We supply tools to painting contractors on building sites, who now roll walls and ceilings that could be sprayed.
They need a portable mains-powered airless paint sprayer: a pump that draws paint from a bucket and feeds it at high pressure to a hose and gun, which we supply separately.

1. Volume: 3,000 machines a year.
2. Output: at least 1.6 L/min at 140 bar, for long spells of spraying with one gun.
3. Pressure: set by hand, from rest up to at least 180 bar. The machine may stand for minutes with the gun shut and must not warm the paint.
4. Supply: 110 V site power through a 16 A IEC 60309 plug, fused and earthed. It shares a transformer with other tools, so it may draw no more than 800 W at the duty in item 2.
5. Safety: the painter must be able to let the pressure off by hand, without tools, with no more than 40 N. If the pressure control fails, pressure must stay below 300 bar.
6. Carrying: one person, one hand. At most 13 kg with its suction parts.
7. Size: within 420 mm long, 320 mm wide and 460 mm high without hoses and cord, with the controls in any position. It stands by itself next to the bucket, with the pump clear of the floor.
8. Hose connection: G1/4 male with a 60 degree cone, to suit our hoses' swivel nuts.
9. Paints: water-based and solvent-based, with thinners for flushing.
10. Life: the drive's bearings must last at least 1,000 hours of spraying at 140 bar.
11. Service: paint wears seals. It must be possible to tighten them on site with the pump in place, and to take the pump off with hand tools.

The designer's answer:

## What 140 and 180 bar ask of the drive

I set the top pressure at 207 bar, 15% above the 180 asked, so that scatter in the control does not eat into the range. All pressure parts are meant for 207 bar, but a failed control can take them close to 300 bar. Their strength, with fatigue at the pump body's crossing bores, must still be worked out and proof-tested for both.

At 700 crank turns a minute, 1.6 L/min needs 2.3 cm³ a turn. A 19 mm piston with a 9 mm stroke sweeps 283.5 mm² × 9 mm = 2.55 cm³, which leaves about a tenth for leakage past the valves.

Mean crank torque at 140 bar is 2.55 cm³ × 14 MPa / 2π = 5.7 Nm, or 6.7 Nm if friction takes 15%. A 700 W motor gives about 550 W, which is 7.5 Nm at that speed. It therefore carries the continuous duty, but not the top setting.

## Choosing the layout

| Question | Chosen | Alternative | Why the alternative loses |
|---|---|---|---|
| Pump | 19 mm piston on a 14 mm rod, delivering on both strokes | Single-acting 19 mm plunger | Its force at 140 bar is 3,970 N on one stroke, against 2,155 and 1,815 N on two. With 15% friction the front crank bearing would last about 390 h, not 1,000, and even a 6300 only about 640 h |
| Reduction | One gear pair, 10 to 86 teeth | Two stages, 300 turns a minute | It needs a 19 mm stroke for 1.6 L/min, so the packings rub as far per litre, and it adds a shaft and a gear pair |
| Motor | Lying behind the crank | Standing above it | Pump 224 + housing 130 + motor 190 = 544 mm, over the 460 allowed |
| Pressure control | Motor stops at the set pressure | Motor runs on and paint bypasses to the bucket | 1.78 L/min at 180 bar puts 530 W into the paint, about 0.8 K a minute in 10 litres |

## A piston that is pushed and pulled

On the down stroke the inlet ball shuts. Paint passes the piston ball into the ring chamber round the rod, and the rod's own volume is pushed out. On the up stroke the piston's shoulder pushes out the rest, while the lower chamber fills.

At 207 bar the rod is pushed with 20.7 MPa × 154 mm² = 3,190 N and pulled with 20.7 × 130 = 2,680 N. A return spring would have to supply that pull, so the piston's head hangs in a T slot under the crosshead and the crank drives it both ways.

The crosshead runs in a 26 mm bronze bush, which takes the rod's side load: 3,190 × 4.5/40 = 360 N. The small end bush carries 3,190 / (10 × 12) = 27 MPa, so it is solid phosphor bronze with grease holes. The big end is a needle bearing on the eccentric.

The front crank bearing takes 47/65 of the rod force, about 1,450 N on average at 140 bar from the paint pressure alone. If all of the 15% friction lies in the packings, that becomes 1,450 / 0.85 = 1,710 N. A 6200, rated at 5,400 N, would then last only about 770 h. The bearing is therefore a 6201, rated at about 6,800 N: (6,800/1,710)³ = 63 million turns, or 1,500 h.

## Seals that can be tightened in place

Both V packings stand still in the body, and the hardened piston slides through them. The piston therefore never rubs on the aluminium bore. Three disc springs keep the packings loaded as they bed in, at an estimated 1,150 N.

The packing nut sits behind a window at the front of the crank housing, under a cover with two screws, and is turned with a 6 mm bar. Its holes are blind, 5 mm deep, so the bar cannot touch the rod and the packing oil stays in the nut's cup.

Four M6 bolts from below hold the pump. With them out and the crosshead at the bottom of its stroke, the piston's head slides forwards out of the T slot. Higher up, the head is inside the guide bush and cannot come out. The motor may stop the crosshead anywhere, so the crankshaft has a hexagon socket in its front end. With the window cover off and the M6 plug in front of the socket out, a 4 mm key turns the crosshead down.

## Stopping at the set pressure

Paint pushes a 3.96 mm pin against a spring-loaded piston: 20.7 MPa × 12.3 mm² = 255 N. When the piston has risen 2 mm, a microswitch opens and the motor stops. The balls then hold the pressure.

The knob's screw sets the spring. Six turns back move it 9 mm, which leaves the spring slack, and a light return spring lifts the piston past the cut-out. A stop collar, set on the running machine, limits the top.

A start may draw an estimated 90 A, too much for a 16 A microswitch. The switch carries only the gate current of a 40 A triac, which feeds the motor through a rectifier. Both sit on a finned plate over the air inlet.

## Letting the pressure off

A spring holds a cone on a 2.5 mm carbide seat with 133 N. Lifting a lever rolls a cam that pulls the cone 1.5 mm off, and paint runs down the drain tube. The same spring gives way at 133 N / 4.9 mm² = 27 MPa, or 270 bar.

## Pieces, materials and processes

| Pieces | Material | Process | What it asks of the shape |
|---|---|---|---|
| Crank housing, motor flange | Aluminium A356 | Gravity die-cast, machined | About 4 mm walls, 1 to 1.5° draft, stock on seats |
| Pump body | Aluminium 6061-T6 | Extruded, sawn, milled, turned, drilled | One section, ports square to its faces |
| Crankshaft, crosshead, gear | 16MnCr5 | Turned, milled or hobbed, the shaft's socket broached, case-hardened; shaft and crosshead ground | Grinding stock |
| Connecting rod | 42CrMo4 | Milled, bored | Both bores in one set-up |
| Piston, valve stem, pressure pin | Stainless 420 | Turned, hardened, ground | Plain running diameters |
| Valve and packing parts | Mostly stainless 303 | Turned from bar | Thread reliefs, chamfers |
| Motor shells, switch plate | PA6-GF30 V0 | Injection moulded | Even walls, draft, cored bosses |
| Suction elbow, knob | PA6-GF30 | Injection moulded | Straight cores |
| Legs | Steel tube 25 × 1.5, chromed | Bent, drilled | 50 mm bend radius, holes clear of bends |
| Cooling plate | Aluminium 6063-T6 | Extruded, sawn, tapped | Fin gaps no deeper than 3 widths |
| Covers | Steel DC01 | Punched, painted | Flat, all 1.5 mm thick |

At 3,000 a year, permanent moulds and two extrusion dies are used every year, while the turned parts need no tooling of their own.

The main bought parts are the motor with its pinion and fan, bearings, balls, carbide seats, packings, O-rings, hoses, strainer, switches, fuse holder, rectifier, triac, plug and screws.

## Building it

1. Press the front bearing into the housing. Fit the rod, crosshead, wrist pin and guide bush, then slide in the crankshaft with its gear.
2. Close the housing with the flange, which already carries the rear bearing and the motor.
3. Fit the pressure springs, adjuster, knob and microswitch.
4. Build the pump on the bench. Turn the crosshead to its lowest with the key, hook the piston into it and bolt the pump up. Screw on the window and side covers and put in the plug.
5. Wire the shells and close them round the motor.
6. Bolt on the legs, and add the suction hose and drain tube. Run the machine with the knob off, set the stop collar and refit the knob.

## Check against the brief

| Need | Verdict |
|---|---|
| 1. 3,000 a year | Not shown yet: the processes suit it, but machining and assembly times and suppliers' capacity are to be worked out |
| 2. 1.6 L/min at 140 bar | Missed with the motor as listed: 1.78 L/min is swept at rated speed, but rectified 110 V averages only 0.9 × 110 = 99 V. A motor rated at 110 V DC then runs about a tenth slower, which gives 1.6 L/min before leakage. It must be wound for 6,000 turns a minute on the rectified supply; valve leakage to be tested |
| 3. Rest to 180 bar, no warming | Met: the range runs to 207 bar, and the motor is off when the gun is shut |
| 4. 800 W, fused, earthed | Power and fuse met: 6.7 Nm at 700 turns a minute is 490 W, or about 630 W into the motor and 650 W at the plug; 15 A fuse. Earthing is open until the path from the flange to the pump and legs, across sealant and thread lock, is measured; a poor joint needs an earth strap |
| 5. Release under 40 N | Estimated below 25 N with the cam greased; to be tested |
| 5. Below 300 bar | Opens at 270 bar by calculation, but 0.4 mm more on the spring makes it 300. Each valve must be set with shims, which are not in the model yet; the rise at full flow is to be tested |
| 6. 13 kg | Met by estimate at 11.5 kg, with a handle over the motor; to be weighed |
| 7. Size | Met: about 366 of 420 mm long, 289 of 320 wide with the lever lifted, 410 of 460 high with the knob fully back; it stands on two leg runs 224 mm apart, and the elbow is 21 mm off the floor |
| 8. G1/4 with cone | Met: G1/4 male nipple, its cone opening from 5 to 9 mm over 3.5 mm, which is 60° |
| 9. Paints and thinners | Missed: the materials suit spraying and flushing, but the brushed motor and the switches spark beside a bucket of flammable solvent. An enclosed brushless motor and vapour-tight switches must replace them, their size, weight and price still to be worked out, and the machine's safety there is then to be tested. Soaking in ketones and esters is missed too, as they swell the FKM seals and the hose's rubber cover: FFKM seals and a polyethylene-covered hose must replace them, and their price and a maker for the two bonded seals are still to be found. None of these changes is in the model yet; they, the earth measurement and the 300 bar proof hold up its release |
| 10. 1,000 h | To be tested: the front bearing reaches 1,500 h by calculation, even with all of the 15% friction in the packings; the lives of the rear, needle and motor bearings are still to be worked out, and the bushes need a test |
| 11. Service | Met: the seals are tightened through the window with the pump in place; the pump comes off with hand tools, once a 4 mm key has turned the crosshead to the bottom of its stroke |

Trade-offs that stay open:

- **Top setting.** Above about 155 bar the motor is overloaded. At 207 bar it takes about 920 W, so long spraying with a large tip can trip its thermal cut-out. The front bearing's life there falls to about 760 h under paint pressure alone, or about 460 h with the friction. The buyer must be asked whether painters spray long above 155 bar; if so, motor and bearing must grow.
- **Crushing point.** The crosshead moves behind the packing window. Screwed-on covers close the window and the gap beside the pump, where a slot of 4.5 mm is left. Switch off, pull the mains plug and release the pressure before taking off a cover or the crankshaft's plug. A label saying so must be added to the covers.
- **Tight ports.** The outlet and the priming valve are 26 mm apart, which leaves little room for a spanner. If one cannot turn the hose's swivel nut, the ports must move apart.
- **Hard start.** The motor starts without a ramp, and 90 A can trip a 16 A site breaker. The control board needs a soft start, which is not drawn yet.

design.py (build123d, millimetres) builds the pieces and their assembly, and ends with product, the parts list, where each made piece names the folder of its shop programs. Its other words: bodies: what moves as one, the first standing still; joins: how the copies of a body hold; joints: a tree, each at 0 in the pose drawn; holds_by: the pair that keeps a setting, or hand, or load; stops: copies that meet at the end of a range; loops: pins that close a linkage; couples: gears, screws, belts and cables; followers: pushed along until they touch; springs: their two ends; cables: drawn only; order: each copy with the way it comes from, and how far; show: about six seconds of the product at work; yearly: how many are made in a year; spec: the ratings, loads, sizes and flows of such a product. Part 1 of 3:

FILE: design.py
"""Electric airless paint sprayer: 110 V, 700 W, 207 bar."""
import functools
import math

from build123d import *


# The pump's axis is x = y = 0 and the motor lies behind it, along +y. Heights count from the deck,
# the face between pump body and crank housing. NEAR is the side with the outlet and the switches.
DECK = 245
NEAR, FAR = -1, 1
DRAFT, CORE_DRAFT, PRESS, BEARING_PRESS = 1, 1.5, 0.03, 0.02  # the bearings stay tight in the warm castings
G14, G14_PITCH = 13.157, 1.337  # ISO 228 G1/4
G18, G18_PITCH = 9.728, 0.907  # ISO 228 G1/8
TAP_DRILL = {3: 2.5, 4: 3.3, 5: 4.2, 6: 5, 8: 6.8}

# Drive, packed with grease
CRANK_Z, THROW, ROD_CENTRES = 82, 4.5, 40
MODULE, GEAR_TEETH, PINION_TEETH, SHIFT, BACKLASH = 1, 86, 10, 0.45, 0.1
MOTOR_Z = CRANK_Z - MODULE * (GEAR_TEETH + PINION_TEETH) / 2
WRIST_Z = CRANK_Z - THROW - ROD_CENTRES  # bottom dead centre
FRONT_BEARING, REAR_BEARING = (12, 32, 10), (10, 26, 8)  # 6201 and 6000, clearance C3: bore, outside, width
CRANK_Y, ECCENTRIC_D, ECCENTRIC_SPAN = -23, 22, (10, 31)
GEAR_BORE, GEAR_AT, GEAR_HUB, GEAR_FACE = 14, 50, 4, 10
GEAR_ROOM = (89, 13)  # milled: diameter, depth
FRONT_JOURNAL_D, REAR_JOURNAL_D = FRONT_BEARING[0] - 0.01, REAR_BEARING[0] - 0.01  # the journals slide into their bearings
SHOULDER_D, WEB_D = 16.5, 31.5
KEY_W, KEY_L, KEY_AT, KEY_DEPTH, KEYWAY_TO = 5, 10, 57.5, 3, 9.3  # DIN 6885
ROD_T, ROD_SHANK, NEEDLE_D, BUSH_D = 12, 12, 28, 14
BIG_END, SMALL_END = (NEEDLE_D - 0.02, 34), (BUSH_D - PRESS, 19)  # bore, outside
WRIST_D, WRIST_L, WRIST_PLAY, GREASE_HOLE = 10, 24, 0.03, 2.5  # the pin floats; the guide bush keeps it in
GUIDE_ID, GUIDE_OD, GUIDE_L, GUIDE_Z = 26, 32, 30, 23
CROSSHEAD_Z, CROSSHEAD_D, CROSSHEAD_L = 13, GUIDE_ID - 0.09, 36  # the bush closes by 0.03 as it is pressed in
FORK_W, FORK_FLOOR, T_NECK, T_HEAD = 12.2, 14.4, (9.4, 4), (14.6, 5.1)  # T slot: width, height; the piston's head floats 0.7 each way
MOTOR_D, MOTOR_L, MOTOR_PILOT, BRUSH_Y = 80, 190, 35, 228
MOTOR_SCREWS = [(x, MOTOR_Z + z) for x in (-21, 21) for z in (-21, 21)]

# Crank housing and motor flange
FRONT_Y, SPLIT_Y, FLANGE_Y = -26, 43, 57
NEAR_X, FAR_X, TOP_Z, CAST_WALL = -60, 49, 130, 4
SECTION = [(NEAR_X, 0, 4), (FAR_X, 0, 4), (FAR_X, TOP_Z, 11), (-FAR_X, TOP_Z, 11), (-FAR_X, 98, 6), (NEAR_X, 87, 6)]
LONG_SCREWS, SHORT_SCREWS, LONG_SEAT, SHORT_SEAT = [(-31, 33), (31, 33)], [(-38, 117), (38, 117)], -8, 31
DOWELS, DOWEL_D, DOWEL_L = [(-53, 70.5), (42, 9)], 4, 12
TOWER_X, TOWER_Z, TOWER_SCREW_Z = -44, 90, 80
PISTON_REST, RETURN_SEAT = 33, 2.5  # floors for the pressure piston's collar and its return spring
TOWER_BORES = [(24, 75), (20.5, 62), (17, PISTON_REST), (12, 8), (11.7, RETURN_SEAT), (7.5, 0)]  # diameter, floor
WRIST_HOLE = 11  # lets the wrist pin in
SWITCH_X, SWITCH_AT, SWITCH_HOLES = -38.85, (20.6, 17.5), [(-11.1, -5.15), (11.1, 5.15)]  # V3 microswitch
LEVER_HINGE, LEVER_TIP = (11.5, -8.8), (-17.6, -8.8)  # of the microswitch, held down
COVER_AT, COVER_SIZE, COVER_T = (21.5, 20), (43, 37), 1.5
COVER_SCREWS = [(y, z) for y in (7, 38) for z in (5, 35)]
WINDOW_COVER, WINDOW_SCREWS = (-17.5, 17.5, 0.8, 35.8), [(-11, 30), (11, 30)]  # x, z; between the lugs of the front pump bolts
SIDE_COVER, SIDE_SCREWS = (31.5, 46.5, -24.5, 27.5), [(39, -21.5), (39, 24)]  # x, y; the pump slides out past it
TURN_PLUG = (0, FRONT_Y - 5, CRANK_Z)  # through its thread a 4 mm key reaches the crankshaft's socket
WIRE_HOLE, WIRE_HOLE_D, GROMMET_D, GROMMET_WALL, FLANGE_FLOOR = (-48, SWITCH_AT[1]), 8, 12, 1.5, 53
EARTH_AT, EARTH_PAD_D, EARTH_Y = (-50, 47), 11, FLANGE_Y + 1  # a machined pad, kept free of paint
SHELL_LUG = (63.5, 65)  # y, z of the screws that hold the shells to the flange

# Legs
LEG_D, LEG_WALL, LEG_R = 25, 1.5, 50
LEG_X, LEG_Y, LEG_Z, LEG_SPLAY = 79, -23, 58, 33
LEG_TOP, LEG_HEEL, LEG_TOE = 207, 323, -34  # along y from the top end
LEG_DROP = DECK + LEG_Z - LEG_D / 2
LEG_SCREWS, LEG_HOLE = (-9, 23), 8.5
CRUSH_D, CRUSH_WALL, CRUSH_FOOT, CRUSH_TOP = 12, 1.5, LEG_D / 2 - LEG_WALL, 13  # sleeves keep the screws from crushing the tube
HOOK_D, HOOK_OUT, HOOK_UP, HOOK_R, HOOK_AT = 6, 30, 34, 10, (0.25, 0.585)

# Pump
BODY_SIDE, BODY_L, BOLT_AT, LOBE_R = 54, 98, 24, 6.5
PUMP_BOLTS = [(x, y) for x in (-BOLT_AT, BOLT_AT) for y in (-BOLT_AT, BOLT_AT)]
NECK_D, NECK_END, THROAT = 50, -134, 21
BLOCK_X, BLOCK_W, BLOCK_TOP = -60, 34, -37
OUTLET_Z, VALVE_Z, PLUG_X, PORT_DEPTH = -57, -83, -41, 10
PORT_DRILL, PORT_FLOOR, OUTLET_FLOOR = 11.8, 14, 27  # the outlet runs on past the plug's port, so the gallery starts on a whole flat
BLOCK_HOLES = [(x, z) for x in (-55.5, -34.5) for z in (-43, -93)]
BORE, ROD_D, PISTON_D, NUT_D, INLET_D, NUT_PITCH = 32, 14, 19, 36, 34, 1.5
PACKING_H, LOWER_PACKING_Z, SPACER_L = 16, -85, 24
DISC, DISC_H = (16.3, 31.5, 1.25), 1.8  # bore, outside, thickness: the cylinder guides the discs, clear of the rod
DISCS_Z = LOWER_PACKING_Z + PACKING_H + SPACER_L
UPPER_PACKING_Z, UPPER_PACKING_D, SEAL_SEAT_Z, NUT_Z = DISCS_Z + 3 * DISC_H, 22, -37, -12
PISTON_Z, PISTON_PORT, SMALL_SEAT_AT, SMALL_SEAT, SMALL_BALL = -106.5, 41, 32, (4, 13.8, 4), 7  # seats: bore, outside, height
INLET_Z, LARGE_SEAT_AT, LARGE_SEAT, LARGE_BALL = -183, 32.3, (9, 20, 5), 12.7
SMALL_LIFT, LARGE_LIFT, LAP = 2, 3, 0.3  # each ball lies in a band that is lapped into its seat
SMALL_BALL_AT = SMALL_SEAT_AT + SMALL_SEAT[2] + math.sqrt(SMALL_BALL**2 - SMALL_SEAT[0] ** 2) / 2 - LAP
LARGE_BALL_UP = math.sqrt(LARGE_BALL**2 - LARGE_SEAT[0] ** 2) / 2 - LAP
GUIDE_AT = LARGE_SEAT_AT + LARGE_SEAT[2]
INLET_FLATS, CLIP_AT, CLIP_D, CLIP_HALF, CLIP_LEG, CLIP_SLOT = (36, 14), 5, 2, 10.95, 18, (8.3, 2.2)
CLIP_BOW, CLIP_FLARE, CLIP_R, CLIP_TIP = 25, 30, 4, 8  # the legs close to a waist of 17 behind the elbow's groove of 20
NUT_HEAD_D, NUT_HOLES, NUT_HOLE_D, NUT_HOLE_AT = 34, 8, 6.1, 17  # for a bar of 6
NUT_CUP, NUT_MOUTH, NUT_HOLE_DEPTH = 26, 16, 5  # the holes are blind: the packing oil stays in the cup, and the bar off the rod
GUIDE_HOLE_AT, SOCKET_GROOVES, SEAT_GLAND_AT = 6.5, (13.6, 20.6), 34.8

# Pressure control and priming valve, insides
ACTUATOR_Z, ACTUATOR_D, PIN_AT, PIN_L, PIN_GAP = -45, 12, 20, 24, 0.3
GLAND_D, GLAND_FROM, GLAND_TO = 6.4, 27, 33  # room for the pin's O-ring and its keeper
CUT_OUT, OVERTRAVEL = 2, 1.5  # lift of the pressure piston at which the microswitch opens, and what is left
TRIP = CUT_OUT + OVERTRAVEL
SLEEVE_Z, SCREW_Z, SCREW_D, SCREW_PITCH, SCREW_AF, KNOB_TURNS = 75.5, 63.5, 16, 1.5, 17, 6
COLLAR_Z, KNOB_Z, KNOB_H, GRIP_Z, GRIP_H, FLUTES = 93, 96, 56, 113, 43, 6
PRESSURE_SPRING = dict(wire=2.5, outer=15, active_coils=6, free_length=33.9, fitted_length=28)  # 34 N/mm: the knob sets the cut-out from nothing to 207 bar
RETURN_SPRING = dict(wire=0.8, outer=10, active_coils=5, free_length=17.5, fitted_length=9.5)  # lifts the piston past the cut-out when the knob is fully back
VALVE_SPRING = dict(wire=2, outer=12, active_coils=4, free_length=20.8, fitted_length=17)  # 133 N on the seat: relieves at 270 bar
VALVE_AF, VALVE_SPRING_AT, VALVE_PIN_AT, VALVE_PIN_D, DRAIN_AT = 22, 32, 69, 4, 20.5
VALVE_SEAT, VALVE_SEAT_AT = (2.5, 7, 4), 10  # carbide; the pressure holds it on its shoulder
NIPPLE_AF, ACTUATOR_AF = 19, 17
LEVER_T, LEVER_R, LEVER_W, LEVER_BACK, LEVER_DOWN, PADDLE_W = 2, 2, 20, 11.5, 44, 18
CAP_TO_PIN = 8
CAM_SHUT, CAM_OPEN, CAM_R, CHEEK_DOWN, RIB_DOWN, HEEL = 7.4, 9.5, 6.1, 13, 31, (12.5, -8.25)  # shut, the cam is 0.6 clear of the cap

# Motor shells; outlines are (y, z, corner radius)
WALL, FRAME_Y = 3, 72
HUMP = [(20, -18, 30), (260, -18, 30), (260, 83, 30), (20, 83, 30)]
HOOD = [(160, -20, 22), (290, -20, 24), (310, 40, 110), (291, 102, 30), (236, 102, 40), (160, 63, 22)]
HANDLE = [(57, 114, 8), (208, 121, 9), (205, 62, 8), (281, 62, 8), (229, 143, 32), (57, 136, 8)]
BOARD_BOX = [(73, -63, 8), (173, -63, 12), (173, 20, 8), (73, 20, 8)]
SWITCH_BOX = [(57, -23, 6), (192, -23, 6), (169, 32, 6), (57, 32, 6)]
HUMP_X, HOOD_X, HANDLE_X, BOX_X, PLATE_X, PLATE_T = 48, 54, 17, 48, -73.5, 2.5
VENT_Y, VENT_W, VENTS = 280, 4.4, range(2, 84, 8)
SHELL_SCREWS = [(84, 130.5), (200, 135), (226, 112), (272, -13), (164.5, -54.5)]
PLATE_SCREWS = [(64.5, -15.5), (180.5, -15.5), (164, 24.5), (64.5, 24.5)]
TOGGLE_AT, FUSE_AT, GRIP_AT = (87, 0), (131, 0), (BOARD_BOX[1][0], -32)
TOGGLE_FLAT, FUSE_FLAT = 5.3, 6.7  # from the axis; they keep switch and fuse holder from turning
BOARD_X, BOARD_AT, BOARD_SIZE, BOARD_T = -38, (122, -29), (72, 40), 1.6
BOARD_HOLES = [(-31.5, -3), (31.5, -3)]
COOLER_X, COOLER_AT, COOLER_SIZE, COOLER_T, COOLER_HOLES = 26, (122, -24.5), (78, 44), 5, [(-34, 0), (34, 0)]
FINS, FIN_PITCH, FIN_T, FIN_H = 8, 7.2, 1.5, 17
RECTIFIER_AT, RECTIFIER_H, RECTIFIER_TABS = 2 * FIN_PITCH, 11, 8.5
TRIAC_AT, TRIAC_T, TRIAC_H, TRIAC_HOLES = -2 * FIN_PITCH, 2.5, 24, (-15, 15)  # RD91 case
TRIAC_TABS = {"anode 1": (5, -3), "anode 2": (0, 5.5), "gate": (-5, -3)}
WIRE_PADS = {"live": (6.8, -7), "neutral": (-24, -14), "switched": (-8, -14), "return": (-17, -14), "feed": (6.8, 11), "trigger": (24.8, -14),
             "anode 1": (-1, -14), "anode 2": (6.8, -14), "gate": (14.6, -14)}

# Hoses, in the product's frame
HOSE_D, HOSE_BORE, BARB_D, DRAIN_D, DRAIN_BORE, HOSE_GAP = 27, 19, 20.4, 10, 6, 22
HOSE_TURN, ELBOW_DROP, ELBOW_RISE, ELBOW_REACH, FERRULE_D, FERRULE_L = -45, 29, 38, 39.5, 30, 26
HOSE_WAY = [(52, -66, 133), (63, -88, 192), (70, -97, 243), (84, -94, 288), (103, -80, 315), (125, -60, 321), (147, -37, 301),
            (164, -13, 249), (182, 16, 150), (196, 22, 92), (208, 8, 46)]
HOSE_END, HOSE_END_TURN = (213, -60, 26), -92
DRAIN_WAY = [(-66, -6, 108), (-51, -38, 66), (-22, -70, 51), (7, -86, 62), (35, -97, 97), (59, -103, 143)]
HOLDERS_AT, HOLDER_W, DRAIN_ALONG = (0.24, 0.375, 0.755), 8, (0.24, 0.85)
PLUG_AT, PLUG_TURN, PLUG_L = (-10, 158, 25), 110, 116


# ---------------------------------------------------------------- helpers
def contour(start, *steps, ends=(0.5, 0.5)):
    """The (diameter, z) line of a turned face. A step is (diameter, up to z) or (diameter, up to z, tapering to).
    ends: the chamfers at start and end; negative ones flare the mouth of a bore."""
    points, z = [], start
    for d, end, *taper in steps:
        points += [(d, z), (taper[0] if taper else d, end)]
        z = end
    (d0, z0), (d1, z1), (a, b) = points[0], points[-1], ends
    return list(dict.fromkeys([(d0 - 2 * a, z0), (d0, z0 + abs(a)), *points[1:-1], (d1, z1 - abs(b)), (d1 - 2 * b, z1)]))


def hexagon(across_flats):
    with BuildSketch() as sketch:
        RegularPolygon(across_flats / 2, 6, major_radius=False)
    return sketch.face()


def turned(outside, inside=None, across_flats=None):
    inside = inside or [(0, outside[0][1]), (0, outside[-1][1])]
    with BuildPart() as part:
        with BuildSketch(Plane.XZ):
            Polygon(*[(d / 2, z) for d, z in outside + inside[::-1]], align=None)
        revolve(axis=Axis.Z)
        if across_flats:
            extrude(hexagon(across_flats), amount=200, both=True, mode=Mode.INTERSECT)
    return part.part


def ring(bore, outside, height):
    return turned([(outside, 0), (outside, height)], [(bore, 0), (bore, height)])


def rounded(corners, inset=0):
    """A face from (u, v, corner radius) points."""
    with BuildSketch() as sketch:
        Polygon(*[c[:2] for c in corners], align=None)
        for u, v, *radius in corners:
            if radius:
                fillet(sketch.vertices().sort_by_distance((u, v, 0))[0], radius[0])
        if inset:
            offset(amount=-inset)
    face = sketch.face()
    return face if face.normal_at().Z > 0 else -face


def prism(plane, face, depth, slope=0, edge=0):
    """The face drawn out from the plane, narrowing by the slope, with its far edge rounded."""
    with BuildPart() as part:
        extrude(plane * face, amount=depth, dir=plane.z_dir)
        if slope:
            draft([f for f in part.faces() if abs(f.normal_at().dot(plane.z_dir)) < 0.01], plane, slope)
        if edge:
            fillet(part.faces().sort_by(Axis(plane.origin, plane.z_dir))[-1].edges(), edge)
    return part.part


def peg(start, way, d, length, slope=0):
    """A round bar or hole, d across at its start, which narrows by the slope."""
    plane, end = Plane(start, z_dir=way), d - 2 * length * math.tan(math.radians(slope))
    return Solid.make_cone(d / 2, end / 2, length, plane) if slope else Solid.make_cylinder(d / 2, length, plane)


def box(u0, u1, v0, v1, r=None):
    return rounded([(u, v, *([r] if r else [])) for u, v in ((u0, v0), (u1, v0), (u1, v1), (u0, v1))])


def forward(y):
    """The plane across the motor's axis at y, with x and z as its axes; it faces the front."""
    return Plane.XZ.offset(-y)


def aimed(start, way, x_dir=None):
    return Plane(start, x_dir=x_dir, z_dir=way).location


def tube(path, d, bore=0):
    with BuildPart() as part:
        with BuildSketch(Plane(path @ 0, z_dir=path % 0)):
            Circle(d / 2)
            if bore:
                Circle(bore / 2, mode=Mode.SUBTRACT)
        sweep(path=path)
    return part.part


X, Y, Z = Vector(1, 0, 0), Vector(0, 1, 0), Vector(0, 0, 1)

# ---------------------------------------------------------------- turned outlines: outside, inside
CRANKSHAFT = contour(0, (FRONT_JOURNAL_D, ECCENTRIC_SPAN[0]), (SHOULDER_D, 11), (SHOULDER_D, 17, WEB_D), (WEB_D, ECCENTRIC_SPAN[1]), (20, GEAR_AT),
                     (GEAR_BORE + 0.02, SPLIT_Y - CRANK_Y), (REAR_JOURNAL_D, 74))  # the cone leads the eccentric into the needles
GEAR_TIP = MODULE * (GEAR_TEETH + 2 - 2 * SHIFT)
GEAR = (contour(0, (28, GEAR_HUB), (GEAR_TIP, GEAR_HUB + GEAR_FACE), ends=(0.5, 0)), contour(0, (GEAR_BORE, GEAR_HUB + GEAR_FACE), ends=(-0.6, -0.6)))
GUIDE_BUSH = (contour(0, (GUIDE_OD + 0.06, GUIDE_L), ends=(0.5, 0.8)), contour(0, (GUIDE_ID, GUIDE_L), ends=(-0.5, -0.5)))
SMALL_BUSH = (contour(0, (BUSH_D, 4.5), (13.2, 7.5), (BUSH_D, ROD_T), ends=(0.4, 0.4)), contour(0, (WRIST_D + 0.06, ROD_T), ends=(-0.3, -0.3)))  # closes by 0.025 in the rod
CROSSHEAD = contour(0, (CROSSHEAD_D, CROSSHEAD_L), ends=(0.8, 0.8))
PISTON = (contour(0, (PISTON_D, 48), (PISTON_D, 50, 17.5), (ROD_D, 116), (ROD_D, 118.5, 13), (8, 123.5), (13, 128.5)),
          contour(0, (16, 11), (15, 14), (13.85, SMALL_SEAT_AT + SMALL_SEAT[2]), (8, SMALL_BALL_AT + SMALL_BALL / 2 + SMALL_LIFT), (0, 128.5), ends=(-0.3, 0)))
RETAINER = (contour(0, (16, 9), (13.75, SMALL_SEAT_AT), ends=(0.7, 2.1)), contour(0, (6.2, SMALL_SEAT_AT), ends=(0, 0)))  # the chamfer wedges the O-ring against bore and seat
BODY_BORE = contour(NECK_END, (INLET_D, -122), (INLET_D + 0.4, -119), (32.5, -117, 31.4), (31.4, -108), (THROAT, LOWER_PACKING_Z),
                    (BORE, -18), (BORE, -16, BORE + 1.5), (NUT_D + 0.4, -13), (NUT_D, 0), ends=(-0.5, -0.5))
PACKING_NUT = (contour(0, (NUT_D, 11), (NUT_D - 2.4, 13.5), (NUT_HEAD_D, 21.5), ends=(1, 0.5)), contour(0, (NUT_CUP, 12), (NUT_MOUTH, 21.5), ends=(-0.3, -1)))
SEAL_SEAT = (contour(0, (BORE - 0.1, 15), (BORE - 3.2, 17.7), (BORE - 0.1, NUT_Z - SEAL_SEAT_Z)),
             contour(0, (UPPER_PACKING_D, UPPER_PACKING_Z + PACKING_H - SEAL_SEAT_Z), (14.3, NUT_Z - SEAL_SEAT_Z), ends=(-0.5, 0)))
PACKING_SPACER = (contour(0, (BORE - 0.2, 5), (BORE - 4, SPACER_L - 5), (BORE - 0.2, SPACER_L), ends=(0.3, 0.3)), contour(0, (THROAT, SPACER_L), ends=(0, 0)))
INLET = (contour(0, (40, 48.5), (31.6, 51), (INLET_D, 60), (INLET_D, 61.3, 31.3), (31.3, 67), (28.2, 69.7), (31.3, 73.5), ends=(1, 0.5)),
         contour(0, *[s for z in SOCKET_GROOVES for s in ((24, z - 1.6), (27.6, z + 1.6))], (24, 27), (12, LARGE_SEAT_AT),
                 (20.1, SEAT_GLAND_AT), (22.4, 36.3), (22.4, 37, 23.1), (25, 73.5), ends=(-1, -0.3)))
BALL_GUIDE = (contour(0, (24.8, 3), (17.5, 16)), contour(0, (14, LARGE_BALL_UP + LARGE_BALL / 2 + LARGE_LIFT), (0, 16), ends=(0, 0)))

INLET_SPACER = (contour(0, (24.8, 34.7), ends=(0.3, 0.3)), contour(0, (THROAT, 34.7), ends=(0, 0)))
NIPPLE = (contour(0, (G14, 9), (11.2, PORT_DEPTH + 2), (20.5, 12.5, 22), (22, 18.5), (22, 19, 20.5), (11.2, 22), (G14, 36), ends=(1, 1)),
          contour(0, (5, 32.5), (5, 36, 9), ends=(0, 0)))  # G1/4 male with a 60 degree cone for the hose's swivel nut
# The valve's stud is ISO 7 R1/4: it seals in the thread, and is turned on until the drain points down. Its taper is drawn straight
VALVE_BODY = (contour(0, (G14, 10.5), (11.2, 12.5), (22, 13.5, 25.5), (25.5, 55), (25.5, 56, 22), ends=(1, 0)),
              contour(0, (7.2, VALVE_SEAT_AT - 0.5), (7.2, VALVE_SEAT_AT, VALVE_SEAT[1] - PRESS), (VALVE_SEAT[1] - PRESS, VALVE_SEAT_AT + VALVE_SEAT[2]), (5, 15.5),
                      (11, 26.5), (13, 42.5), (13, 44.5, 15), (15, 47), (16, 56), ends=(0, -0.3)))
VALVE_STEM = contour(12.7, (1, 16.16, 5), (5, 27), (12.9, 28.2), (10.6, 30.2), (12.9, VALVE_SPRING_AT), (7.5, 47), (6, 73.5), ends=(0, 0.5))
VALVE_CAP = (contour(49, (16, 54), (14.6, 56), (25.5, 60.5), (25.5, VALVE_PIN_AT - CAP_TO_PIN, 23.8), (15.6, 64), ends=(0.7, 0.5)), contour(49, (6.2, 64), ends=(0, 0)))

ACTUATOR = (contour(0, (ACTUATOR_D, 7), (10.6, 9.5), (19.7, 17), (19.7, 17.5, ACTUATOR_AF), (12, 40), ends=(0.7, 0.5)),
            contour(0, (8, 25.6), (8, GLAND_FROM, GLAND_D), (GLAND_D, GLAND_TO), (4, 40), ends=(0, 0)))  # the cone leads the O-ring in, and stops the pin's head
SEAL_KEEPER = (contour(0, (GLAND_D + PRESS, 3.8), ends=(0.3, 0.3)), contour(0, (4.5, 3.8), ends=(0, 0)))
ACTUATOR_PIN = contour(0, (7.4, 2.33), (7.4, 3, 6.6), (3.96, 20), (3.2, 20.65), (3.96, PIN_L), ends=(0.3, 0.5))
PRESSURE_PISTON = contour(ACTUATOR_Z + PIN_AT + PIN_L + PIN_GAP, (7, RETURN_SEAT + RETURN_SPRING["fitted_length"]), (11.93, 20), (5, SWITCH_AT[1] - LEVER_TIP[1]),
                          (11.93, PISTON_REST), (16, SCREW_Z - PRESSURE_SPRING["fitted_length"]), (9.4, 46), ends=(1.5, 0.5))
SLEEVE = (contour(0, (23.95, TOWER_SCREW_Z - SLEEVE_Z - 2.6), (20.4, TOWER_SCREW_Z - SLEEVE_Z + 2.6), (23.95, TOWER_Z - SLEEVE_Z), (28, COLLAR_Z - SLEEVE_Z)),
          contour(0, (SCREW_D, COLLAR_Z - SLEEVE_Z), ends=(-0.3, -0.3)))
ADJUSTING_SCREW = (contour(-4, (9.4, 0), (14, 2), (13.4, 3.05), (14, 4.5), (14, 5.5, SCREW_D), (SCREW_D, 40.5), (13.8, 43.5), (19.7, 84.5), (19.7, 85.5, SCREW_AF), ends=(0.5, 0)),
                   contour(-4, (0, 69.5), (0, 70.8, 4.2), (4.2, 73.5), (5, 85.5), ends=(0, 0)))
STOP_COLLAR = (contour(0, (26, 8)), contour(0, (SCREW_D, 8), ends=(-0.3, -0.3)))
STRAINER_TAIL = (contour(0, (18, 4, BARB_D), (BARB_D, 8), (18, 10), (BARB_D, 16), (18, 18), (BARB_D, FERRULE_L), (FERRULE_D, 31), (18.4, 34), (20.955, 43), ends=(0, 1)),
                 contour(0, (14, 43), ends=(0, 0)))  # G1/2 for the strainer


# ---------------------------------------------------------------- crank housing and flange
def tower_recess():
    """The corner of the housing that is left free for the knob."""
    with BuildPart() as recess:
        for z, x, y in ((TOWER_Z, -27, 25), (105, -16.5, 25.4), (TOP_Z + 30, -15, 26.8)):
            with BuildSketch(Plane.XY.offset(z)):
                add(rounded([(-100, -60), (x, -60), (x, y, 8), (-100, y)]))
        loft(ruled=True)
    return recess.part


def switch_pocket():
    pocket = Plane((NEAR_X - 1, 0, 0), x_dir=Y, z_dir=X)
    return prism(pocket, box(2, SPLIT_Y + 10, 8.5, 31.8, 2), SWITCH_X - NEAR_X + 1, CORE_DRAFT)


def nut_room():
    """The hollow under the housing, with the window through which the packing nut is reached."""
    w, near, far = 18, -27, 44
    cross = [(-w, -w - 4, 1), (w, -w - 4, 1), (w, -w, 2), (far, -w, 3), (far, w, 3), (w, w, 5), (w, 26, 2), (-w, 26, 2), (-w, w, 5), (near, w, 3), (near, -w, 3), (-w, -w, 2)]
    with BuildPart() as room:
        add(prism(Plane.XY.offset(-1), rounded(cross), GUIDE_Z + 1, 2))
        add(prism(forward(-10), rounded([(-w - 0.3, -1), (w + 0.3, -1), (w - 0.6, GUIDE_Z, 8), (0.6 - w, GUIDE_Z, 8)]), 40))
    return room.part


@functools.cache
def crank_room():
    """All that the rear half of the die forms."""
    mouth = forward(SPLIT_Y + 1)
    corner = [(45, 111, 2), (32, 111, 6), (32, 126, 2)]
    gear = [(-26, 4, 3), (37, 4, 2), (37, 14, 4), (45, 14, 2), *corner, (-32, 126, 2), (-32, 111, 6), (-45, 111, 2), (-45, 96, 2), (-55, 85, 2), (-55, 78, 1),
            (-48, 78, 3), (-48, 66, 3), (-55, 66, 1), (-55, 40, 3), (-26, 40, 5)]
    rod = [(-25.5, 41, 2), (44.5, 41, 3), (44.5, 110.5, 2), (31.5, 110.5, 6), (31.5, 125.5, 2), (-12.5, 125.5, 2), (-12.5, 105, 3), (-25.5, 87.2, 3)]
    guide = rounded([(-21.5, -30), (21.5, -30), (19.5, 20, 19), (-19.5, 20, 19)])
    with BuildPart() as room:
        add(prism(mouth, rounded(gear), SPLIT_Y + 1 - 29.5, CORE_DRAFT))
        add(prism(mouth, rounded(rod), SPLIT_Y + 1 - FRONT_Y - CAST_WALL, CORE_DRAFT))
        add(prism(forward(30), box(-47.5, -20, 41, 86, 3), 15, CORE_DRAFT))
        add(prism(Plane.XY.offset(20), guide, 40).split(Plane((0, 0, 48), z_dir=(0, 0.03, 1)), Keep.BOTTOM), mode=Mode.SUBTRACT)
        add(peg((0, FRONT_Y, CRANK_Z), Y, 40, CRANK_Y + FRONT_BEARING[2] - FRONT_Y, 3), mode=Mode.SUBTRACT)
        add(peg((0, 15, WRIST_Z), Y, WRIST_HOLE + 7, 14.5, CORE_DRAFT), mode=Mode.SUBTRACT)
        add(peg((LONG_SCREWS[1][0], 25, LONG_SCREWS[1][1]), Y, 13, 25, CORE_DRAFT), mode=Mode.SUBTRACT)
    return room.part


def saddle(side, root):
    """The bracket that a leg is bolted into."""
    plane = Plane((side * root, 0, 0), x_dir=side * Y, z_dir=side * X)
    y0, y1 = sorted((side * -20, side * 36))
    with BuildPart() as part:
        add(prism(plane, box(y0, y1, LEG_Z - 16, LEG_Z + 16, 3), LEG_X - 5 - root, CORE_DRAFT, 1.5))
        add(peg((side * LEG_X, -30, LEG_Z), Y, LEG_D, 80), mode=Mode.SUBTRACT)
    return part.part


def saddle_pocket(side):
    floor = -NEAR_X - 1 if side == NEAR else FAR_X - 1
    plane = Plane((side * LEG_X, sum(LEG_SCREWS) / 2, LEG_Z), x_dir=Y, z_dir=-side * X)
    return prism(plane, box(-10, 10, -11, 11, 3), LEG_X - floor, 2)


@functools.cache
def housing_casting(stock=0):
    """The housing before it is machined; stock lies on the deck and on the rear face."""
    with BuildPart() as casting:
        add(prism(forward(SPLIT_Y + stock), rounded([(NEAR_X, -10), (FAR_X, -10), *SECTION[2:]]), SPLIT_Y + stock - FRONT_Y, DRAFT, 4))
        add(prism(Plane.XY.offset(-20), rounded([(NEAR_X, FRONT_Y - 0.5, 26), (FAR_X + 0.5, FRONT_Y - 0.5, 11), (FAR_X + 0.5, 60), (NEAR_X, 60)]), 200), mode=Mode.INTERSECT)
        add(prism(forward(FRONT_Y + 1), box(-27, 27, CRANK_Z - 27, CRANK_Z + 27, 7), 6, 35))  # pad over the front bearing
        add(prism(Plane((NEAR_X + 3, 0, 0), x_dir=-Y, z_dir=-X), box(-SPLIT_Y - stock, 0, -5, 39.5), 3))  # seat of the cover
        add([saddle(NEAR, 45), saddle(FAR, 42)])
        for x in (-BOLT_AT, BOLT_AT):  # lugs for the front pump bolts
            add([peg((x, -BOLT_AT, -5), Z, 2 * LOBE_R - 1, 23), peg((x, -BOLT_AT, 18), Z, 2 * LOBE_R - 1, 5, 45)])
        split(bisect_by=Plane.XY.offset(-stock))
        for room in (tower_recess(), crank_room(), nut_room(), switch_pocket(), saddle_pocket(NEAR), saddle_pocket(FAR)):
            add(room, mode=Mode.SUBTRACT)
        wells = [(x, LONG_SEAT, z) for x, z in LONG_SCREWS] + [(SHORT_SCREWS[1][0], SHORT_SEAT, SHORT_SCREWS[1][1])]
        add([peg(at, -Y, 9, 65, -DRAFT) for at in wells], mode=Mode.SUBTRACT)
    return casting.part


def housing_holes():
    """The holes that are drilled from outside: start, way, thread, depth of thread, depth of hole."""
    return [*[((side * (LEG_X - LEG_D / 2), y, LEG_Z), -side * X, 8, 11.5, 14.5) for side in (NEAR, FAR) for y in LEG_SCREWS],
            *[((NEAR_X, y, z), X, 3, 5.5, 7) for y, z in COVER_SCREWS],
            *[((SWITCH_X, SWITCH_AT[0] + u, SWITCH_AT[1] - v), X, 3, 7, 8.5) for u, v in SWITCH_HOLES],
            ((NEAR_X, 0, TOWER_SCREW_Z), X, 5, 8, 11), ((TOWER_X, FRONT_Y, TOWER_SCREW_Z), Y, 5, 18, 21),
            (TURN_PLUG, Y, 6, 6.5, 7.5), *[((x, FRONT_Y, z), Y, 3, 5.5, 7) for x, z in WINDOW_SCREWS],
            *[((x, y, 0), Z, 3, 5.5, 7) for x, y in SIDE_SCREWS]]


def make_crank_housing():
    with BuildPart() as housing:
        add(housing_casting())
        cuts = [peg((0, CRANK_Y, CRANK_Z), Y, FRONT_BEARING[1] - BEARING_PRESS, FRONT_BEARING[2] + 1), peg((0, CRANK_Y - 2, CRANK_Z), Y, 24, 3),
                peg((0, 0, GUIDE_Z - 1), Z, GUIDE_OD, GUIDE_L), peg((0, 10, WRIST_Z), Y, WRIST_HOLE, 20), peg((0, SPLIT_Y, CRANK_Z), -Y, *GEAR_ROOM),
                peg((SHORT_SCREWS[0][0], SHORT_SEAT, SHORT_SCREWS[0][1]), -Y, 9.5, 10)]
        cuts += [peg((TOWER_X, 0, floor), Z, d, TOWER_Z - floor) for d, floor in TOWER_BORES]
        cuts += [peg((x, SPLIT_Y, z), -Y, 5.5, SPLIT_Y - LONG_SEAT) for x, z in LONG_SCREWS + SHORT_SCREWS]
        cuts += [peg((x, SPLIT_Y, z), -Y, DOWEL_D + 0.03, 6.5) for x, z in DOWELS]
        cuts += [s for x, y in PUMP_BOLTS for s in (peg((x, y, 0), Z, 6, 13.5), peg((x, y, 0), Z, 5, 16.5))]
        cuts += [s for at, way, d, tapped, deep in housing_holes() for s in (peg(Vector(at) - way, way, d, tapped + 1), peg(at, way, TAP_DRILL[d], deep))]
        add(cuts, mode=Mode.SUBTRACT)
    return housing.part


def lug_face(side):
    return NEAR_X + WALL if side == NEAR else FAR_X - WALL


@functools.cache
def flange_casting(stock=0):
    """A ribbed tray that closes the housing and carries the motor; stock lies on its rim, the motor's seat and the earth pad."""
    front, depth = SPLIT_Y - stock, FLANGE_FLOOR - SPLIT_Y + stock
    bosses = [((0, CRANK_Z), 36), ((EARTH_AT[0] - 3, EARTH_AT[1]), 20), *[(at, 15) for at in DOWELS + LONG_SCREWS], *[((side * 43, 122), 24) for side in (NEAR, FAR)]]
    with BuildPart() as flange:
        add(block := prism(Plane((0, front, 0), x_dir=-X, z_dir=Y), rounded([(-x, z, r) for x, z, r in SECTION]), FLANGE_Y - front, DRAFT))
        if stock:
            add(peg((0, FLANGE_Y, MOTOR_Z), Y, MOTOR_D + 1, stock).split(Plane.XY.offset(0.5)))
        add(prism(forward(FLANGE_FLOOR), rounded(SECTION, CAST_WALL - 0.5), depth, -2), mode=Mode.SUBTRACT)
        add([block & peg((x, FLANGE_FLOOR, z), -Y, d, depth, 2) for (x, z), d in bosses])
        add(block & prism(forward(FLANGE_FLOOR), box(NEAR_X - 9, -35, -9, 42, 3), depth, 2))  # walls the microswitch's room off from the grease
        add(prism(forward(FLANGE_FLOOR), box(NEAR_X + CAST_WALL, -39.5, CAST_WALL, 35, 3), depth, -2), mode=Mode.SUBTRACT)
        add(peg((EARTH_AT[0], EARTH_Y + stock, EARTH_AT[1]), -Y, EARTH_PAD_D, 2 + stock, -2))
        for angle in (0, 60, 120, 180):  # ribs round the bearing
            rib = Plane((0, FLANGE_FLOOR, CRANK_Z), x_dir=X.rotate(Axis.Y, -angle), z_dir=-Y)
            add(prism(rib, box(15, {0: 47, 180: 57}.get(angle, 53.5), -1.8, 1.8), 8, 2))
        for side in (NEAR, FAR):
            lug = box(*sorted((-lug_face(side), side * 11 - lug_face(side))), SHELL_LUG[1] - 6, SHELL_LUG[1] + 6, 2)
            add(prism(Plane((0, FLANGE_Y, 0), x_dir=-X, z_dir=Y), lug, 11, DRAFT))
    return flange.part


def make_motor_flange():
    with BuildPart() as flange:
        add(flange_casting())
        cuts = [peg((0, SPLIT_Y, CRANK_Z), Y, REAR_BEARING[1] - BEARING_PRESS, REAR_BEARING[2] + 0.4), peg((0, SPLIT_Y, CRANK_Z), Y, 21, 10),
                peg((0, FLANGE_FLOOR - 1, MOTOR_Z), Y, MOTOR_PILOT, 6), *[peg((x, SPLIT_Y, z), Y, d, 16) for (x, z), d in ((EARTH_AT, 4), (WIRE_HOLE, WIRE_HOLE_D))]]
        cuts += [peg((x, SPLIT_Y, z), Y, 5, 15) for x, z in LONG_SCREWS + SHORT_SCREWS]
        cuts += [peg((x, FLANGE_FLOOR - 1, z), Y, 5.5, 6) for x, z in MOTOR_SCREWS]
        cuts += [peg((WIRE_HOLE[0], FLANGE_Y - GROMMET_WALL, WIRE_HOLE[1]), -Y, GROMMET_D + 2, 4)]
        cuts += [peg((x, SPLIT_Y, z), Y, DOWEL_D - PRESS, 7) for x, z in DOWELS]
        cuts += [peg((lug_face(side), *SHELL_LUG), -side * X, 4, 12) for side in (NEAR, FAR)]
        add(cuts, mode=Mode.SUBTRACT)
    return flange.part


def make_switch_cover():
    with BuildPart() as cover:
        with BuildSketch():
            RectangleRounded(*COVER_SIZE, 3)
            with Locations(*[(y - COVER_AT[0], z - COVER_AT[1]) for y, z in COVER_SCREWS]):
                Circle(1.7, mode=Mode.SUBTRACT)
        extrude(amount=COVER_T)
    return cover.part


def plain_cover(corners, screws):
    with BuildPart() as plate:
        add(prism(Plane.XY, box(*corners, 3), COVER_T))
        add([peg((*at, 0), Z, 3.4, COVER_T) for at in screws], mode=Mode.SUBTRACT)
    return plate.part


def make_window_cover():  # with the side cover, keeps fingers off the crosshead
    return plain_cover(WINDOW_COVER, WINDOW_SCREWS)


def make_side_cover():
    return plain_cover(SIDE_COVER, SIDE_SCREWS)


# ---------------------------------------------------------------- drive
def teeth(count, shift, thinner=0):
    """The outline of a 20 degree involute spur gear, with a tooth on +x."""
    pitch, angle = MODULE * count / 2, math.radians(20)
    base, root, tip = pitch * math.cos(angle), pitch + MODULE * (shift - 1.25), pitch + MODULE * (shift + 1)
    involute = lambda a: math.tan(a) - a
    half = lambda r: (MODULE * (math.pi / 2 + 2 * shift * math.tan(angle)) - thinner) / (2 * pitch) + involute(angle) - involute(math.acos(min(base / r, 1)))
    radii = [root + (tip - root) * k / 4 for k in range(5)]
    flank = lambda k, way: [Vector(r, 0).rotate(Axis.Z, 360 * k / count + way * math.degrees(half(r))) for r in radii]
    with BuildSketch() as sketch:
        with BuildLine():
            for k in range(count):
                rise, fall = flank(k, -1), flank(k, 1)
                add([Edge.make_spline(rise), Edge.make_line(rise[-1], fall[-1]), Edge.make_spline(fall), Edge.make_line(fall[0], flank(k + 1, -1)[0])])
        make_face()
    return sketch.face()


def make_crankshaft():
    with BuildPart() as shaft:
        add(turned(CRANKSHAFT))
        with BuildSketch(Plane.XY.offset(ECCENTRIC_SPAN[0])):
            Circle(ECCENTRIC_D)
            with Locations((THROW, 0)):
                Circle(ECCENTRIC_D / 2, mode=Mode.SUBTRACT)
        extrude(amount=ECCENTRIC_SPAN[1] - ECCENTRIC_SPAN[0], mode=Mode.SUBTRACT)
        with BuildSketch(Plane((GEAR_BORE / 2 - KEY_DEPTH, 0, KEY_AT), x_dir=Z, z_dir=X)):
            SlotOverall(KEY_L, KEY_W)
        extrude(amount=KEY_W, mode=Mode.SUBTRACT)
        add(peg((0, 0, 0), Z, 4.1, 8), mode=Mode.SUBTRACT)  # drilled for the broach
        with BuildSketch():  # socket for a 4 mm key
            RegularPolygon(2, 6, major_radius=False)
        extrude(amount=5, mode=Mode.SUBTRACT)
    return shaft.part


def make_gear():
    with BuildPart() as gear:
        extrude(teeth(GEAR_TEETH, -SHIFT, BACKLASH).moved(Pos(0, 0, GEAR_HUB)), amount=GEAR_FACE, dir=Z)
        add(turned(contour(0, (28, GEAR_HUB), ends=(0.5, 0))))
        add(turned(GEAR[1]), mode=Mode.SUBTRACT)
        add(prism(Plane.XY, box(0, KEYWAY_TO, -KEY_W / 2, KEY_W / 2), GEAR_HUB + GEAR_FACE), mode=Mode.SUBTRACT)
    return gear.part


def make_connecting_rod():
    with BuildPart() as rod:
        with BuildSketch() as outline:
            Circle(BIG_END[1] / 2)
            Rectangle(ROD_CENTRES, ROD_SHANK, align=(Align.MIN, Align.CENTER))
            with Locations((ROD_CENTRES, 0)):
                Circle(SMALL_END[1] / 2)
            fillet([v for v in outline.vertices() if abs(abs(v.Y) - ROD_SHANK / 2) < 0.01], 9)
        extrude(amount=ROD_T)
        add([peg((0, 0, 0), Z, BIG_END[0], ROD_T), peg((ROD_CENTRES, 0, 0), Z, SMALL_END[0], ROD_T)], mode=Mode.SUBTRACT)
        add(peg((ROD_CENTRES, 0, ROD_T / 2), Y, GREASE_HOLE, SMALL_END[1]), mode=Mode.SUBTRACT)
    return rod.part


def make_small_end_bush():  # solid bronze, 27 MPa at 207 bar; grease comes through its groove and holes
    return cross_drilled(turned(*SMALL_BUSH), ROD_T / 2, GREASE_HOLE, 2)


def make_crosshead():
    with BuildPart() as crosshead:
        add(turned(CROSSHEAD))
        add(prism(Plane.XY.offset(FORK_FLOOR), box(-20, 20, -FORK_W / 2, FORK_W / 2), CROSSHEAD_L), mode=Mode.SUBTRACT)
        add(prism(Plane.XY, box(-T_NECK[0] / 2, T_NECK[0] / 2, -20, 20), T_NECK[1]), mode=Mode.SUBTRACT)
        add(prism(Plane.XY.offset(T_NECK[1]), box(-T_HEAD[0] / 2, T_HEAD[0] / 2, -20, 20), T_HEAD[1]), mode=Mode.SUBTRACT)
        add(peg((0, -20, WRIST_Z - CROSSHEAD_Z), Y, WRIST_D + WRIST_PLAY, 40), mode=Mode.SUBTRACT)
    return crosshead.part

def make_guide_bush():
    return turned(*GUIDE_BUSH)


# ---------------------------------------------------------------- pump
def cross_drilled(part, z, d, count, floor=0):
    """The piece with radial holes at even angles; they end at the floor's radius."""
    with BuildPart() as drilled:
        add(part)
        for way in [X.rotate(Axis.Z, 360 * k / count) for k in range(count)]:
            add(peg(Z * z + way * floor, way, d, 30), mode=Mode.SUBTRACT)
    return drilled.part


def body_section():
    """The extruded section of the pump body: a square with four bolt lobes and the port block."""
    with BuildSketch() as section:
        Rectangle(BODY_SIDE, BODY_SIDE)
        with Locations(*PUMP_BOLTS):
            Circle(LOBE_R)
        add(rounded([(BLOCK_X, -BLOCK_W / 2, 1.5), (0, -BLOCK_W / 2), (0, BLOCK_W / 2), (BLOCK_X, BLOCK_W / 2, 1.5)]))
        fillet([v for v in section.vertices() if v.X > BLOCK_X + 5 and abs(max(abs(v.X), abs(v.Y)) - BODY_SIDE / 2) < 0.01 and v.X > -BODY_SIDE / 2 + 0.1], 1.5)
        with Locations(*PUMP_BOLTS):
            Circle(3.3, mode=Mode.SUBTRACT)
    return section.face()


def body_ports():
    """Start, way, thread, pitch, depth of thread, tap drill, its depth."""
    return [((BLOCK_X, 0, OUTLET_Z), X, G14, G14_PITCH, PORT_DEPTH + 1.5, PORT_DRILL, OUTLET_FLOOR),
            ((BLOCK_X, 0, VALVE_Z), X, G14, G14_PITCH, PORT_DEPTH + 1.5, PORT_DRILL, PORT_FLOOR),
            ((PLUG_X, -BLOCK_W / 2, OUTLET_Z), Y, G14, G14_PITCH, PORT_DEPTH + 0.5, PORT_DRILL, PORT_FLOOR),
            ((TOWER_X, 0, BLOCK_TOP), -Z, ACTUATOR_D, 1, 9.5, ACTUATOR_D - 1, 11.5)]


def body_passages():
    """Start, way, diameter, depth."""
    return [((BLOCK_X, 0, OUTLET_Z), X, 6, -BLOCK_X - 10), ((TOWER_X, 0, BLOCK_TOP), -Z, 5, BLOCK_TOP - VALVE_Z + 2), ((BLOCK_X, 0, VALVE_Z), X, 5, TOWER_X - BLOCK_X),
            *[((x, -BLOCK_W / 2, z), Y, 3, 3) for x, z in BLOCK_HOLES]]

def make_pump_body():
    with BuildPart() as body:
        extrude(body_section(), amount=BODY_L, dir=-Z)
        add(turned(contour(NECK_END, (NECK_D, -BODY_L), ends=(1, 0))))
        add(prism(Plane.XY.offset(BLOCK_TOP), box(BLOCK_X - 1, -BODY_SIDE / 2 - 3.5, -20, 20), -BLOCK_TOP), mode=Mode.SUBTRACT)
        add(turned(BODY_BORE), mode=Mode.SUBTRACT)
        for at, way, d, _, tapped, drill, deep in body_ports():
            add([peg(at, way, d, tapped), peg(at, way, drill, deep)], mode=Mode.SUBTRACT)
        for passage in body_passages():
            add(peg(*passage), mode=Mode.SUBTRACT)
    return body.part


def make_piston():
    return cross_drilled(turned(*PISTON), PISTON_PORT, 5, 2)


def make_seat_retainer():
    with BuildPart() as retainer:
        add(turned(*RETAINER))
        with BuildSketch():
            RegularPolygon(3, 6, major_radius=False)
        extrude(amount=7, mode=Mode.SUBTRACT)
    return retainer.part


def make_packing_nut():
    return cross_drilled(turned(*PACKING_NUT), NUT_HOLE_AT, NUT_HOLE_D, NUT_HOLES, NUT_HEAD_D / 2 - NUT_HOLE_DEPTH)


def make_seal_seat():
    return turned(*SEAL_SEAT)


def make_packing_spacer():
    return cross_drilled(turned(*PACKING_SPACER), SPACER_L / 2, 6, 4)


def make_inlet_housing():
    with BuildPart() as inlet:
        add(turned(*INLET))
        for side in (-1, 1):
            add(prism(Plane.XY, box(*sorted((side * INLET_FLATS[0] / 2, side * 25)), -25, 25), INLET_FLATS[1]), mode=Mode.SUBTRACT)
            add(prism(Plane.XY.offset(CLIP_AT - CLIP_SLOT[1] / 2), box(*sorted((side * CLIP_SLOT[0], side * 25)), -25, 25), CLIP_SLOT[1]), mode=Mode.SUBTRACT)
    return inlet.part


def make_ball_guide():
    return cross_drilled(turned(*BALL_GUIDE), GUIDE_HOLE_AT, 6, 4)


def make_inlet_spacer():
    return turned(*INLET_SPACER)


def make_outlet_nipple():
    return turned(*NIPPLE, NIPPLE_AF)


# ---------------------------------------------------------------- priming valve, along z from its stud's end
def make_valve_body():
    with BuildPart() as body:
        add(turned(*VALVE_BODY, VALVE_AF))
        add(peg((0, 0, DRAIN_AT), -Y, G18, VALVE_AF), mode=Mode.SUBTRACT)
    return body.part


def make_valve_stem():
    return cross_drilled(turned(VALVE_STEM), VALVE_PIN_AT, VALVE_PIN_D + 0.1, 2)


def make_valve_cap():
    return turned(*VALVE_CAP, VALVE_AF)


def lever_cheek():
    """A cam cheek about its pin, as far as the bend; u points to the valve and v up. Its heel stops under the cap."""
    root = LEVER_T + LEVER_R - LEVER_BACK
    return [(root, -RIB_DOWN), (root + 2, -RIB_DOWN, 1), (-1, -CHEEK_DOWN, 3), (HEEL[0], -CHEEK_DOWN, 3), (*HEEL, 0.5), (CAM_SHUT, HEEL[1]), (CAM_SHUT, CAM_OPEN, CAM_R), (root, CAM_OPEN)]


def lever_web():
    """The flat between the bends, and the paddle under it."""
    half, paddle = LEVER_W / 2 - LEVER_T - LEVER_R, PADDLE_W / 2
    right = [(paddle - 1, -LEVER_DOWN, 7), (paddle, -RIB_DOWN - 2.5, 1), (half, -RIB_DOWN - 2.5), (half, CAM_OPEN)]
    return right + [(-u, *rest) for u, *rest in right[::-1]]


def make_priming_lever():
    half = LEVER_W / 2 - LEVER_T - LEVER_R
    with BuildPart() as lever:
        add(prism(Plane.YZ.offset(-LEVER_BACK), rounded(lever_web()), LEVER_T))
        with BuildSketch(Plane.XY.offset(-RIB_DOWN)):
            with Locations((LEVER_T + LEVER_R - LEVER_BACK, half)):
                Circle(LEVER_R + LEVER_T)
                Circle(LEVER_R, mode=Mode.SUBTRACT)
                Rectangle(9, 9, align=(Align.MAX, Align.MIN), mode=Mode.INTERSECT)
        extrude(amount=RIB_DOWN + CAM_OPEN)
        add(prism(forward(LEVER_W / 2), rounded(lever_cheek()), LEVER_T))
        mirror(about=Plane.XZ)
        add(peg((0, -LEVER_W, 0), Y, VALVE_PIN_D - PRESS, 2 * LEVER_W), mode=Mode.SUBTRACT)
    return lever.part


def coil(spring):
    return ring(spring["outer"] - 2 * spring["wire"], spring["outer"], spring["fitted_length"])


def make_valve_spring():
    return coil(VALVE_SPRING)


# ---------------------------------------------------------------- pressure control
def make_actuator_body():
    return turned(*ACTUATOR, ACTUATOR_AF)


def make_seal_keeper():  # closes the O-ring's gland, so that the ring is fitted unstretched
    return turned(*SEAL_KEEPER)


def make_actuator_pin():
    return turned(ACTUATOR_PIN)


def make_pressure_piston():  # at rest its upper land holds the microswitch's make contact shut
    return turned(PRESSURE_PISTON)


def make_pressure_spring():
    return coil(PRESSURE_SPRING)


def make_return_spring():
    return coil(RETURN_SPRING)


def make_adjuster_sleeve():
    return turned(*SLEEVE)


def make_adjusting_screw():
    return turned(*ADJUSTING_SCREW, SCREW_AF)


def make_stop_collar():  # set at the works for 207 bar
    return cross_drilled(turned(*STOP_COLLAR), 4, 4, 2)


def knob_core():
    """The knob's outside; the grip is moulded over its upper part."""
    return peg((0, 0, 0), Z, 39, KNOB_H, 0.6)


def make_knob():
    socket = KNOB_H - WALL
    with BuildPart() as knob:
        add(knob_core())
        add(peg((0, 0, 0), Z, 33.5, socket, 0.6), mode=Mode.SUBTRACT)
        hub = Plane((0, 0, socket), x_dir=X, z_dir=-Z)
        add(prism(hub, hexagon(SCREW_AF + 5.2), 18, 0.6))
        add(prism(hub, hexagon(SCREW_AF + 0.1), 18, -0.6), mode=Mode.SUBTRACT)
        add(peg((0, 0, socket), Z, 5.5, WALL), mode=Mode.SUBTRACT)
    return knob.part


def make_knob_grip():
    with BuildPart() as grip:
        add(turned([(41.5, 0), (48, 15), (50, GRIP_H - 3), (50 - 0.1, GRIP_H)]))
        fillet(grip.edges().sort_by(Axis.Z)[-1], 2.9)
        for k in range(FLUTES):  # finger flutes
            add(peg(Vector(32.3, 0, -1).rotate(Axis.Z, 360 / FLUTES * k + 30), Z, 24, 39, 7), mode=Mode.SUBTRACT)
        add(knob_core().moved(Pos(0, 0, KNOB_Z - GRIP_Z)), mode=Mode.SUBTRACT)
        add(peg((0, 0, GRIP_H - 5), Z, 12, 5, -3), mode=Mode.SUBTRACT)
    return grip.part


# ---------------------------------------------------------------- motor shells, drawn on +x and mirrored for the near side
def lean(y, way):
    """A plane across the motor's axis that leans by the draft."""
    return Plane((0, y, 0), z_dir=(-way * math.tan(math.radians(DRAFT)), 1, 0))


def frame(side, inset, y0, y1):
    """The collar that continues the flange's outline."""
    right = [(-NEAR_X, 1, 5), (-NEAR_X, 87, 6), (FAR_X, 98, 6)] if side == NEAR else [(FAR_X, 1, 5)]
    return prism(forward(y1), rounded([(-10, -0.5), *right, (FAR_X, TOP_Z, 11), (-10, TOP_Z + 1.5)], inset), y1 - y0).split(Plane.YZ)


@functools.cache
def shell_form(side, inset=0):
    """The solid outside of a shell, or with an inset the room in it."""
    lumps = [(HUMP, HUMP_X, 27), (HOOD, HOOD_X, 19), (HANDLE, HANDLE_X, 7), (BOARD_BOX, BOX_X, 5)]
    with BuildPart() as form:
        for outline, depth, edge in lumps + [(SWITCH_BOX, -PLATE_X, 3.5)] * (side == NEAR):
            outline = [(y - 10 * (y == FLANGE_Y and outline is SWITCH_BOX), z, r) for y, z, r in outline]
            add(prism(Plane.YZ, rounded(outline, inset), depth - inset, DRAFT, edge - inset))
        add(frame(side, inset, FLANGE_Y - 5, FRAME_Y + 5).split(lean(FRAME_Y - inset, -1), Keep.BOTTOM))
        split(bisect_by=lean(FLANGE_Y + inset, 1))
    return form.part


@functools.cache
def shell_notches(side):
    """Openings that run out to the parting: for the flange and the motor, the cord grip, and the air inlet."""
    with BuildSketch() as hole, Locations((0, GRIP_AT[1])):
        Circle(7)
        Rectangle(12.6, 14, mode=Mode.INTERSECT)
    notches = [frame(side, WALL, FLANGE_Y - 3, FLANGE_Y + 6), peg((0, FLANGE_Y - 3, MOTOR_Z), Y, MOTOR_D + 0.4, 9)]
    notches += [prism(forward(GRIP_AT[0] + 4), hole.face(), 9)]
    return notches + [prism(Plane.YZ, box(y, y + 3.5, -66, -58), 34 if side == NEAR else 41, DRAFT) for y in range(94, 151, 8)]
